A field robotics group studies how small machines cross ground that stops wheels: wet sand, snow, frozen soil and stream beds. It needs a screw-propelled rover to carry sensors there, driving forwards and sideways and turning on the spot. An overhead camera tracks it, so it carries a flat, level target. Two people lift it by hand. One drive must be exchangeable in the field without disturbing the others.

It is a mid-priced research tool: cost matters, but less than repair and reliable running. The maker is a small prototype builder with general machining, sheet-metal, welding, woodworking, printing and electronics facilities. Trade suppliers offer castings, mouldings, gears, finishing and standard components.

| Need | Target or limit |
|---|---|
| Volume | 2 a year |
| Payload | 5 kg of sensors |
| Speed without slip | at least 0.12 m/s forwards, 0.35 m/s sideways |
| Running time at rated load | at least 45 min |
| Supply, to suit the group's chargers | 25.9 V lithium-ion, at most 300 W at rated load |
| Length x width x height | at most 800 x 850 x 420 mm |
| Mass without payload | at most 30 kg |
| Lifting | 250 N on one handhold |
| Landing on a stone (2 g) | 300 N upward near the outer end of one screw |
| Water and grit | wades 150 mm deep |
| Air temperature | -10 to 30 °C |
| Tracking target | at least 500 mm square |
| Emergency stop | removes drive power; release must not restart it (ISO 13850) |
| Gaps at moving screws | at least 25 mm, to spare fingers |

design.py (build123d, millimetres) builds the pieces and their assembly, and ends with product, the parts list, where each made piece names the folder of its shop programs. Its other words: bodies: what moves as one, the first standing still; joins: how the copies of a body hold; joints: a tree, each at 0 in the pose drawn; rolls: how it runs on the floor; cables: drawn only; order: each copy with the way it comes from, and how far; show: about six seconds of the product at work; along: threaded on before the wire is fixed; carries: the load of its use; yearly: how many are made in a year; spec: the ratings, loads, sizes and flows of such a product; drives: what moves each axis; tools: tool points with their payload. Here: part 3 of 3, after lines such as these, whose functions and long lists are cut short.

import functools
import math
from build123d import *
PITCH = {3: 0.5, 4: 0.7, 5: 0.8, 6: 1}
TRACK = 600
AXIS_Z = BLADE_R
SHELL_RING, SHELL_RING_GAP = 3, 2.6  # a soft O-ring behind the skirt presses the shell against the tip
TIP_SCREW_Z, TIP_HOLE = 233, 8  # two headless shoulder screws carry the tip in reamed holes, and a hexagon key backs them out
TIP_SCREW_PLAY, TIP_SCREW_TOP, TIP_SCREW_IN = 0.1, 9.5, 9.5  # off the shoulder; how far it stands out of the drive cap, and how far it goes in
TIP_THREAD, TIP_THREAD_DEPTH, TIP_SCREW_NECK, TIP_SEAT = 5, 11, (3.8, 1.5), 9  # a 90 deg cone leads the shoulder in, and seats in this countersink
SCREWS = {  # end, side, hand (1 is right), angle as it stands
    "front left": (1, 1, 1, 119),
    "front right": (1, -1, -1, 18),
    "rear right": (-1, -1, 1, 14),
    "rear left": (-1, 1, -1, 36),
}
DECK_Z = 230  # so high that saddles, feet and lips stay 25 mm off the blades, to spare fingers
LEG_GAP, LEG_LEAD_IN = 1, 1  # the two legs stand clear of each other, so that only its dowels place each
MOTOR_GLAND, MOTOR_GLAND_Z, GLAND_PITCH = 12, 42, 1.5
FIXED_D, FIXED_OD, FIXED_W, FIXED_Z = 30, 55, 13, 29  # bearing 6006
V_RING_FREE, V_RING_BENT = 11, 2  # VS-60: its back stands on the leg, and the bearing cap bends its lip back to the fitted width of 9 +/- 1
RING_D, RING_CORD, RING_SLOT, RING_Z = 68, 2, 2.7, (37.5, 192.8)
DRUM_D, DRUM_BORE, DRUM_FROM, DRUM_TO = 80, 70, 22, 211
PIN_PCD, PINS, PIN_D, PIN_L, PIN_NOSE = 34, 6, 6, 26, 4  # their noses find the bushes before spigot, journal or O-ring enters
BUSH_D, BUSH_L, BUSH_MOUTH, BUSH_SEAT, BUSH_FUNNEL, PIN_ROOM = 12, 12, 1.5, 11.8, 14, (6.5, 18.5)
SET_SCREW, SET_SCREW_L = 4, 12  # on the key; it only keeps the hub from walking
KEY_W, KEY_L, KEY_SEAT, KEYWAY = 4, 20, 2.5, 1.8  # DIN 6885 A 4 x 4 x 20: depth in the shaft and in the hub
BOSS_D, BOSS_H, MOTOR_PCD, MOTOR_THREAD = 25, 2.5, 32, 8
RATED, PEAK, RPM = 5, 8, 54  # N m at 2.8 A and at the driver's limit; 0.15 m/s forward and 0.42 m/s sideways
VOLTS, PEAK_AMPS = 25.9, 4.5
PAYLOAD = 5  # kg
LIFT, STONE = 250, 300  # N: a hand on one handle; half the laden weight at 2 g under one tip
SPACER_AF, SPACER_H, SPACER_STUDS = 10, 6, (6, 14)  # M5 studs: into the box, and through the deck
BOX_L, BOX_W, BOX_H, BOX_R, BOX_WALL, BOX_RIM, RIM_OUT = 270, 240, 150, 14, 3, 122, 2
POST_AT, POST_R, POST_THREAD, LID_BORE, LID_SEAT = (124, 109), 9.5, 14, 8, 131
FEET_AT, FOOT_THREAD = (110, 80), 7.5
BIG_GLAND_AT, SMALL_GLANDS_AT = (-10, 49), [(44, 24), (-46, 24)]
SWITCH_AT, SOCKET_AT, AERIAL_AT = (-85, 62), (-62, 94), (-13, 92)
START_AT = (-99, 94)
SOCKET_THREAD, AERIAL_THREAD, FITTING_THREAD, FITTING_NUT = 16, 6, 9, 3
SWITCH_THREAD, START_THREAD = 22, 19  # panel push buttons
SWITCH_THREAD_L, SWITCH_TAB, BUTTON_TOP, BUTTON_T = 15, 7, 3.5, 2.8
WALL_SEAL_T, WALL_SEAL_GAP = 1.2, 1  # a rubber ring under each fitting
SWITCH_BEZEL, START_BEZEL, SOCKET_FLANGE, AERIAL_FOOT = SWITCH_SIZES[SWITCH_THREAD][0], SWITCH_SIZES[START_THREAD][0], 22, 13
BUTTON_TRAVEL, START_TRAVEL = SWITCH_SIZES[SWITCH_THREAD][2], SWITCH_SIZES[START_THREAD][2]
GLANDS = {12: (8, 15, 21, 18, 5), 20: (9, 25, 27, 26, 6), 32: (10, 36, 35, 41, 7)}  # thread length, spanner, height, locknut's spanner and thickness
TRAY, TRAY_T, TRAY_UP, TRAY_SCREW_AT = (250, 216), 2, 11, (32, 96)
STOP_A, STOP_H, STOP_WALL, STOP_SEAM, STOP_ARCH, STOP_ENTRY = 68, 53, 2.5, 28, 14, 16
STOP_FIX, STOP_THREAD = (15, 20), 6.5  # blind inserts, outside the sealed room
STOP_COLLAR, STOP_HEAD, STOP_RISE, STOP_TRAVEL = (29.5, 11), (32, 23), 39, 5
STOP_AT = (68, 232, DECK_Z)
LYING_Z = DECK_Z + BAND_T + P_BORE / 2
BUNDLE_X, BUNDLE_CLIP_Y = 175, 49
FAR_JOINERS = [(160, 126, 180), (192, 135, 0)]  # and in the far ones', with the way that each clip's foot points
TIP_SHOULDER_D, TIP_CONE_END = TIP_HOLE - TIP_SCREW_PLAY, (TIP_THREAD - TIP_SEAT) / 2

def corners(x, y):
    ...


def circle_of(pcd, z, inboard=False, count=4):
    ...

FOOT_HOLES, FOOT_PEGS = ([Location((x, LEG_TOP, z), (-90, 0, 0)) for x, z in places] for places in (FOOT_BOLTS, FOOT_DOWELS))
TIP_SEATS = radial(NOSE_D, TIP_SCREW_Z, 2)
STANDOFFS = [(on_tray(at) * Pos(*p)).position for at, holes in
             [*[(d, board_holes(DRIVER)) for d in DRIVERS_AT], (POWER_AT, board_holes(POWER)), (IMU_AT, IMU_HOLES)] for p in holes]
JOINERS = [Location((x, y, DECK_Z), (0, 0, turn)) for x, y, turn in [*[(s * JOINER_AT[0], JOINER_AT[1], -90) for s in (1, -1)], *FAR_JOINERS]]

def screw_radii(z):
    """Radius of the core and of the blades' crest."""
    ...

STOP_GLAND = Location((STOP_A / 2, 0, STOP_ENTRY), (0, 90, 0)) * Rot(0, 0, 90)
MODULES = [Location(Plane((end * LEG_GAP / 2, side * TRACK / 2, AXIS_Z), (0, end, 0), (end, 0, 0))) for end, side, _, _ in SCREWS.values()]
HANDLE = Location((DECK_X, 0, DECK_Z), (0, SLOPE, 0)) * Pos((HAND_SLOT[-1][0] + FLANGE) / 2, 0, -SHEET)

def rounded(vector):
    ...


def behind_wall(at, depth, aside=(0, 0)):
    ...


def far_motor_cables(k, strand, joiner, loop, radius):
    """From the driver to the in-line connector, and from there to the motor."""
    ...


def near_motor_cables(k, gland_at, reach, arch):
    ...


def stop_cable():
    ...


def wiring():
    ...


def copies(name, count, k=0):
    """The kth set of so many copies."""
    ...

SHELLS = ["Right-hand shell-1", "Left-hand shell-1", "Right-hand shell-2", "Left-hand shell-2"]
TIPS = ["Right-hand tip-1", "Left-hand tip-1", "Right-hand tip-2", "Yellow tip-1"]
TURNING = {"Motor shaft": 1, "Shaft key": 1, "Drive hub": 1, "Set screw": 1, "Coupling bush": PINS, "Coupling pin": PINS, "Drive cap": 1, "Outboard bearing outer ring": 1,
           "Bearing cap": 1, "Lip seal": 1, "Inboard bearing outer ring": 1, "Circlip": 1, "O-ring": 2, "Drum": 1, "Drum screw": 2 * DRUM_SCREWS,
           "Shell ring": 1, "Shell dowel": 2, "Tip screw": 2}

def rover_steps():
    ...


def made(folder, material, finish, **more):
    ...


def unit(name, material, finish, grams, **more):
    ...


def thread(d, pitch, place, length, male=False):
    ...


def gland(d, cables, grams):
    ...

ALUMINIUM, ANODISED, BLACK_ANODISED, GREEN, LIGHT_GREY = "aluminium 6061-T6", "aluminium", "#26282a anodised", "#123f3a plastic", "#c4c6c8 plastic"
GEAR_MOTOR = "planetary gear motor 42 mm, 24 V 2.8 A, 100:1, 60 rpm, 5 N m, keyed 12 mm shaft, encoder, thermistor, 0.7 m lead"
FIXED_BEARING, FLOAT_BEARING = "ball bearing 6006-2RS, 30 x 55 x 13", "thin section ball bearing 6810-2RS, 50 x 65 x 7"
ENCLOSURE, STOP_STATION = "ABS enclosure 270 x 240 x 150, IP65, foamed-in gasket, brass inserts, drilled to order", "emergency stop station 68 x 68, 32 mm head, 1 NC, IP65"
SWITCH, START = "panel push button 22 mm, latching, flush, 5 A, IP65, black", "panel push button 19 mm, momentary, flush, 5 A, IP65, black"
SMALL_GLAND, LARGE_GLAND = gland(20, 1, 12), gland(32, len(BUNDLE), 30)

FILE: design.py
BOX_THREADS = ([thread(4, PITCH[4], Pos(x, y, BOX_RIM), POST_THREAD) for x, y in corners(*POST_AT)]
               + [thread(4, PITCH[4], Pos(x, y, TRAY_UP), TRAY_UP - BOX_WALL) for x, y in corners(*TRAY_SCREW_AT)]
               + [thread(5, PITCH[5], Location((x, y, 0), (180, 0, 0)), FOOT_THREAD) for x, y in corners(*FEET_AT)])
PRESSED = [("Lip seal", 1, "Bearing cap"), ("Inboard bearing outer ring", 1, "Bearing cap"), ("Outboard bearing outer ring", 1, "Drive cap"),
           ("Coupling pin", PINS, "Drive hub"), ("Coupling bush", PINS, "Drive cap"), ("V-ring", 1, "Axle"), ("Axle dowel", 1, "Axle"), ("Leg dowel", len(FOOT_PEGS), "Leg")]

product = {
    "name": "Four-screw multi-terrain rover",
    "yearly": 2,
    "pieces": {
        "Deck": made("deck", "aluminium 5052-H32", "aluminium"),
        "Saddle": made("saddle", "aluminium 6063-T6", BLACK_ANODISED),
        "Leg": made("leg", "aluminium 7075-T6", BLACK_ANODISED),
        "Grommet": made("grommet", "rubber EPDM", "black rubber"),
        "Axle": made("axle", "stainless steel 420", "stainless steel"),
        "Motor sleeve": made("motor_sleeve", ALUMINIUM, ANODISED),
        "Face plate": made("face_plate", ALUMINIUM, ANODISED),
        "Drive hub": made("drive_hub", "steel C45", "blackened steel"),
        "Bearing cap": made("bearing_cap", ALUMINIUM, BLACK_ANODISED),
        "Drum": made("drum", ALUMINIUM, ANODISED),
        "Drive cap": made("drive_cap", ALUMINIUM, ANODISED, threads=[thread(TIP_THREAD, PITCH[TIP_THREAD], p, TIP_THREAD_DEPTH) for p in TIP_SEATS]),
        "Tip screw": made("tip_screw", "stainless steel 303", "stainless steel",  # tightened to 2 N m
                          threads=[thread(TIP_THREAD, PITCH[TIP_THREAD], Pos(0, 0, TIP_CONE_END), TIP_SCREW_IN + TIP_CONE_END, male=True)]),
        "Right-hand shell": made("right_hand_shell", "PA12", GREEN),  # shells and tips are sintered white and then dyed
        "Left-hand shell": made("left_hand_shell", "PA12", GREEN),
        "Right-hand tip": made("right_hand_tip", "PA12", GREEN),
        "Left-hand tip": made("left_hand_tip", "PA12", GREEN),
        "Yellow tip": made("left_hand_tip", "PA12", "#d8c020 plastic"),
        "Tray": made("tray", "aluminium 5052-H32", "aluminium"),
        "Battery cradle": made("battery_cradle", "PETG", "black plastic"),
        "Battery strap": made("battery_strap", "aluminium 5052-H32", "aluminium"),
        "Battery pad": made("battery_pad", "foam", "black foam"),
        "Marker": made("marker", "plywood", "#1c1c20 paint"),
        "Driver board": made("driver_board", "FR4", "green plastic"),
        "Power board": made("power_board", "FR4", "green plastic"),
        "Gearbox": unit(GEAR_MOTOR, "steel", "steel", 350, threads=[thread(4, PITCH[4], p, MOTOR_THREAD) for p in circle_of(MOTOR_PCD, 0)]),
        "Motor with encoder": unit(GEAR_MOTOR, "steel", "grey zinc steel", 352),
        "Motor shaft": unit(GEAR_MOTOR, "steel C45", "steel", 28),
        "Shaft key": unit(f"parallel key DIN 6885 A {KEY_W} x {KEY_W} x {KEY_L}", "steel C45", "steel", 2.4),
        "Heat paste": unit("two-part silicone gap filler, 2 W/m K", "silicone", "#7f9fd0 plastic", 7),
        "Inboard bearing inner ring": unit(FIXED_BEARING, "bearing steel", "ground steel", 38),
        "Inboard bearing outer ring": unit(FIXED_BEARING, "bearing steel", "ground steel", 78),
        "Outboard bearing inner ring": unit(FLOAT_BEARING, "bearing steel", "ground steel", 21),
        "Outboard bearing outer ring": unit(FLOAT_BEARING, "bearing steel", "ground steel", 31),
        "Lip seal": unit("rotary shaft seal DIN 3760 35 x 50 x 7, type A, NBR, stainless spring", "rubber NBR", "black rubber", 16),
        "V-ring": unit(f"V-ring seal VS-60, NBR, {V_RING_FREE} wide free, fitted at {V_RING_FREE - V_RING_BENT}", "rubber NBR", "black rubber", 9),
        "Circlip": unit("bore circlip DIN 472 55 x 2, groove 58 x 2.15", "spring steel", "blackened steel", 9),
        "Coupling pin": unit(f"locating pin {PIN_D} m6 x {PIN_L}, tapered nose, hardened", "bearing steel", "ground steel", 5.3),
        "Coupling bush": unit(f"coupling bush {PIN_D} x {BUSH_D} x {BUSH_L}, NBR 80 Shore A", "rubber NBR", "black rubber", 1.2),
        "Set screw": {"bought": f"ISO4026 M{SET_SCREW}x{SET_SCREW_L}", "finish": "blackened steel"},  # class 45H
        "O-ring": {"bought": f"ORING {RING_D}x{RING_CORD}", "material": "rubber NBR"},
        "Shell ring": {"bought": f"ORING {DRUM_D}x{SHELL_RING}", "material": "rubber NBR"},  # 50 Shore A
        "Box": unit(ENCLOSURE, "ABS", LIGHT_GREY, 670, threads=BOX_THREADS),
        "Lid": unit(ENCLOSURE, "ABS", LIGHT_GREY, 325),
        "Lid gasket": unit(ENCLOSURE, "foam", "black foam", 4),

        "Box spacer": unit(f"stainless hexagon standoff M5 x {SPACER_H}, male at both ends", "stainless steel 304", "stainless steel", 7,
                           threads=[thread(5, PITCH[5], Pos(0, 0, SPACER_H + SPACER_STUDS[0]), SPACER_STUDS[0], male=True), thread(5, PITCH[5], Pos(), SPACER_STUDS[1], male=True)]),
        "Marker pad": unit("self-adhesive nylon hook-and-loop pad 50 x 25, both halves", "PA6", "black plastic", 2),
        "Large gland": LARGE_GLAND[0],
        "Large gland nut": LARGE_GLAND[1],
        "Small gland": SMALL_GLAND[0],
        "Small gland nut": SMALL_GLAND[1],
        "Stop gland": {**SMALL_GLAND[0], "finish": "black plastic"},
        "Motor gland": gland(MOTOR_GLAND, 1, 3)[0],
        **{name: unit(f"flat sealing ring {bore} x {outside} x {WALL_SEAL_T}, EPDM", "rubber EPDM", "black rubber", 0.3) for name, bore, outside in (
            ("Large gland seal", 32, GLANDS[32][1]), ("Small gland seal", 20, GLANDS[20][1]), ("Motor gland seal", MOTOR_GLAND, GLANDS[MOTOR_GLAND][1]),
            ("Switch seal", SWITCH_THREAD, SWITCH_BEZEL), ("Start seal", START_THREAD, START_BEZEL), ("Socket seal", SOCKET_THREAD, SOCKET_FLANGE), ("Aerial seal", AERIAL_THREAD, AERIAL_FOOT))},
        "Main switch": unit(SWITCH, "stainless steel 304", "blackened steel", 29, threads=[thread(SWITCH_THREAD, 1, Pos(), SWITCH_THREAD_L, male=True)]),
        "Main switch button": unit(SWITCH, "stainless steel 304", "blackened steel", 5),
        "Main switch nut": unit("hex lock nut M22x1, 25 across flats", "brass", "nickel", 5, threads=[thread(SWITCH_THREAD, 1, Pos(0, 0, -BOX_WALL), FITTING_NUT)]),
        "Start switch": unit(START, "stainless steel 304", "blackened steel", 22, threads=[thread(START_THREAD, 1, Pos(), SWITCH_THREAD_L, male=True)]),
        "Start button": unit(START, "stainless steel 304", "blackened steel", 3.6),
        "Start switch nut": unit("hex lock nut M19x1, 22 across flats", "brass", "nickel", 4, threads=[thread(START_THREAD, 1, Pos(0, 0, -BOX_WALL), FITTING_NUT)]),
        "Charge socket": unit("circular panel socket M16 x 1 with cap, 2 pins, 7 A, IP67", "zinc", "black plastic", 18,
                              threads=[thread(SOCKET_THREAD, 1, Pos(), FITTING_THREAD, male=True)]),
        "Charge socket nut": unit("hex lock nut M16x1, 19 across flats", "brass", "nickel", 3, threads=[thread(SOCKET_THREAD, 1, Pos(0, 0, -BOX_WALL), FITTING_NUT)]),
        "Aerial": unit("stub aerial 2.4 GHz, through-hole mount M6 x 0.75, IP67", "ABS", "black plastic", 9,
                       threads=[thread(AERIAL_THREAD, 0.75, Pos(), FITTING_THREAD, male=True)]),
        "Aerial nut": unit("hex lock nut M6x0.75, 10 across flats", "brass", "nickel", 1.5, threads=[thread(AERIAL_THREAD, 0.75, Pos(0, 0, -BOX_WALL), FITTING_NUT)]),
        "Battery": unit("lithium-ion battery 7S4P 25.9 V 10 Ah 30 A with protection board and thermistor", "PVC", "blue plastic", 1500),
        "Computer": unit("single-board computer 85 x 56, 5 V 2 A, with radio and RS-485 port", "FR4", "green plastic", 70),
        "Inertial unit": unit("nine-axis inertial module 28 x 20, 3.3 V, I2C", "FR4", "blue plastic", 4),
        "Stop base": unit(STOP_STATION, "ABS", "black plastic", 60,
                          threads=[thread(20, GLAND_PITCH, STOP_GLAND, 7), *[thread(4, PITCH[4], Location((x, y, 0), (180, 0, 0)), STOP_THREAD) for x, y in corners(*STOP_FIX)]]),
        "Stop lid": unit(STOP_STATION, "ABS", "#d9a514 plastic", 40),
        "Stop collar": unit(STOP_STATION, "PA6", "#b02820 plastic", 14),
        "Stop head": unit(STOP_STATION, "PA6", "#b02820 plastic", 14),
        "Cable clip": unit("nylon P-clip 16 mm, 12 wide, M5, black", "PA6", "black plastic", 1.8, flexible=True),
        "Cable connector": unit("keyed in-line circular connector, 8 pins, 5 A, IP68", "PA6", "black plastic", 22),
        **{name: {"bought": size, "finish": "stainless steel"} for size, names in {
            "ISO4762 M4x12": ["Sleeve screw", "Motor screw"],
            "ISO4762 M4x20": ["Lid screw"],
            "ISO4762 M6x16": ["Leg bolt"],
            "ISO10642 M3x8": ["Face plate screw", "Drum screw"],
            "ISO10642 M4x14": ["Sunk saddle screw"],
            "ISO10642 M6x16": ["Axle screw"],
            "ISO7380 M2.5x6": ["Computer screw"],
            "ISO7380 M3x6": ["Board screw"],
            "ISO7380 M4x8": ["Tray screw"],
            "ISO7380 M4x10": ["Stop screw"],
            "ISO7380 M4x12": ["Strap screw"],
            "ISO7380 M4x14": ["Saddle screw", "Wing screw"],
            "ISO7380 M5x16": ["Clip screw"],
            "ISO2338 4x12": ["Leg dowel", "Axle dowel"],
            "ISO2338 4x20": ["Shell dowel"],
            "ISO7040 M5": ["Clip nut", "Box nut"],
            "STANDOFF M2.5x10": ["Computer standoff"],
            "STANDOFF M3x10": ["Standoff"],
            "CLINCH M4": ["Clinch nut"]}.items() for name in names}},
    "bodies": {
        "frame": ["Deck-1"],
        **{f"{name} screw": [SHELLS[k], TIPS[k], *[c for piece, count in TURNING.items() for c in copies(piece, count, k)]] for k, name in enumerate(SCREWS)},
        "stop head": ["Stop head-1"],
        "button": ["Main switch button-1"],
        "start button": ["Start button-1"]},
    # Every screw in the four modules, the legs and the saddles is set with medium thread locker, which also seals the axle's through threads;
    "joins": [
        *[[c, f"{seat}-{k + 1}", "press"] for k in range(len(SCREWS)) for piece, count, seat in PRESSED for c in copies(piece, count, k)],
        *[[f"Circlip-{k + 1}", f"Bearing cap-{k + 1}", "snap"] for k in range(len(SCREWS))],
        *[[c, "Tray-1", "press"] for c in copies("Standoff", len(STANDOFFS)) + copies("Computer standoff", 4) + copies("Clinch nut", 2)],
        *[[c, face, "glue"] for c in copies("Marker pad", 4) for face in ("Lid-1", "Marker-1")],  # a half sticks to each; they peel apart to free the lid's screws
        *[[connector, clip, "clamp"] for connector, clip in zip(copies("Cable connector", len(JOINERS)), copies("Cable clip", len(JOINERS)))],
        *[[grommet, saddle, "press"] for grommet, saddle in zip(copies("Grommet", 2), copies("Saddle", 2))],
        ["Battery pad-1", "Battery strap-1", "glue"]],
    "joints": [
        *[{"name": name, "type": "hinge", "on": "frame", "moves": f"{name} screw", "at": rounded((m * Pos(0, 0, FIXED_Z)).position), "axis": [1, 0, 0]}
          for name, m in zip(SCREWS, MODULES)],
        {"name": "stop", "type": "slide", "on": "frame", "moves": "stop head", "at": [*STOP_AT[:2], DECK_Z + STOP_H + STOP_RISE], "axis": [0, 0, -1], "range": [0, STOP_TRAVEL]},
        {"name": "main switch", "type": "slide", "on": "frame", "moves": "button", "at": rounded(behind_wall(SWITCH_AT, -BUTTON_TOP)), "axis": [0, 1, 0], "range": [0, BUTTON_TRAVEL]},
        {"name": "start", "type": "slide", "on": "frame", "moves": "start button", "at": rounded(behind_wall(START_AT, -BUTTON_TOP)), "axis": [0, 1, 0], "range": [0, START_TRAVEL]}],
    "drives": [{"joint": name, "by": [f"Gearbox-{k + 1}", f"Motor shaft-{k + 1}"], "rated": RATED, "peak": PEAK, "speed": 6 * RPM, "brake": False}
               for k, name in enumerate(SCREWS)],
    # With the two hands turned against each other the blades also drive it along x, a lead to each turn, and front against rear they turn it on the spot;
    "rolls": {"along": [0, 1, 0], "wheels": [[name, shell] for name, shell in zip(SCREWS, SHELLS)]},
    # Rails:
    #   battery, 25.9 V, 30 A from the pack's protection board: 4 mm2 pair to the power board and its 20 A fuse; charged at 3 A through the wall socket
    #   switched, 25.9 V, 1 A through the main switch: feeds the 5 V converter, and both relays' coils through the stop button's NC contact (2 x 0.75, on a screw plug)
    #   drives, 25.9 V, 11 A rated and 18 A peak through a 30 A DC relay and then a soft-start switch of two FETs: a 5 A fuse and a 1.5 mm2 pair to each driver board
    #   5 V, 3 A from the power board's converter: a pair to the computer, which feeds the inertial unit over its four-core lead
    # The stop button or the main switch opens both relay and FETs, and the relay's rest contact then brakes the motors through 1 ohm. Only the start button (a pair of its own)
    # sets the holding relay again, and it can't while the power relay is stuck shut. A three-core lead tells the computer whether each of the two is live.
    # Each motor (2.8 A) hangs on the bridge of its own driver board, where comparators shut the low sides above 4.5 A, and lower as its thermistor warms. Its cable
    # (2 x 0.75 + 6 x 0.25) also takes 5 V to the encoder and brings back its two channels and the thermistor's pair. There are no holding brakes and no fans.
    # An RS-485 lead runs from the computer through the four drivers; a coaxial lead goes to the aerial.
    "cables": [
        *far_motor_cables(0, 0, 0, [(FAR_JOINERS[0][0], 180, LYING_Z), (FAR_JOINERS[0][0], 215, 235), (FAR_JOINERS[0][0], 284, 235), (90, 304, 235)], 40),
        *near_motor_cables(1, SMALL_GLANDS_AT[0], 218, 246),
        *near_motor_cables(2, SMALL_GLANDS_AT[1], 206, 255),
        *far_motor_cables(3, 2, 1, [(FAR_JOINERS[1][0], 290, LYING_Z), (125, 378, 260), (58, 338, 294)], 50),
        stop_cable(), *wiring()],
    # Each motor's lead runs ahead of it through sleeve, axle and the slack gland. With the motor home, the gland is tightened from the leg's side and the lead gets its connector;
    "order": rover_steps(),
    "show": [
        {"move": {"main switch": BUTTON_TRAVEL}, "seconds": 0.4},
        {"move": {"start": START_TRAVEL}, "seconds": 0.25},
        {"move": {"start": 0}, "seconds": 0.25},
        {"move": {"roll": 700}, "seconds": 2.6},
        {"move": {"roll": 0}, "seconds": 2.6},
        {"move": {"stop": STOP_TRAVEL}, "seconds": 0.5}],
    "carries": [{"on": ["Deck-1"], "newtons": 10 * PAYLOAD}],
    "tools": [{"on": "Deck-1", "at": [-BUNDLE_X, BUNDLE_CLIP_Y, DECK_Z], "payload_kg": PAYLOAD}],  # sensors, on the free end of the deck
    "spec": {"grams": 23000, "volts": VOLTS, "watts": 300,
             "loads": [{"on": "Deck-1", "newtons": LIFT, "way": [0, 0, 1], "at": rounded(HANDLE.position)},
                       {"on": TIPS[0], "newtons": STONE, "way": [0, 0, 1], "at": [LEG_GAP / 2 + TIP_SCREW_Z, TRACK / 2, AXIS_Z - screw_radii(TIP_SCREW_Z)[0]]},
                       *[{"joint": name, "newton_metres": PEAK} for name in SCREWS]]},
}
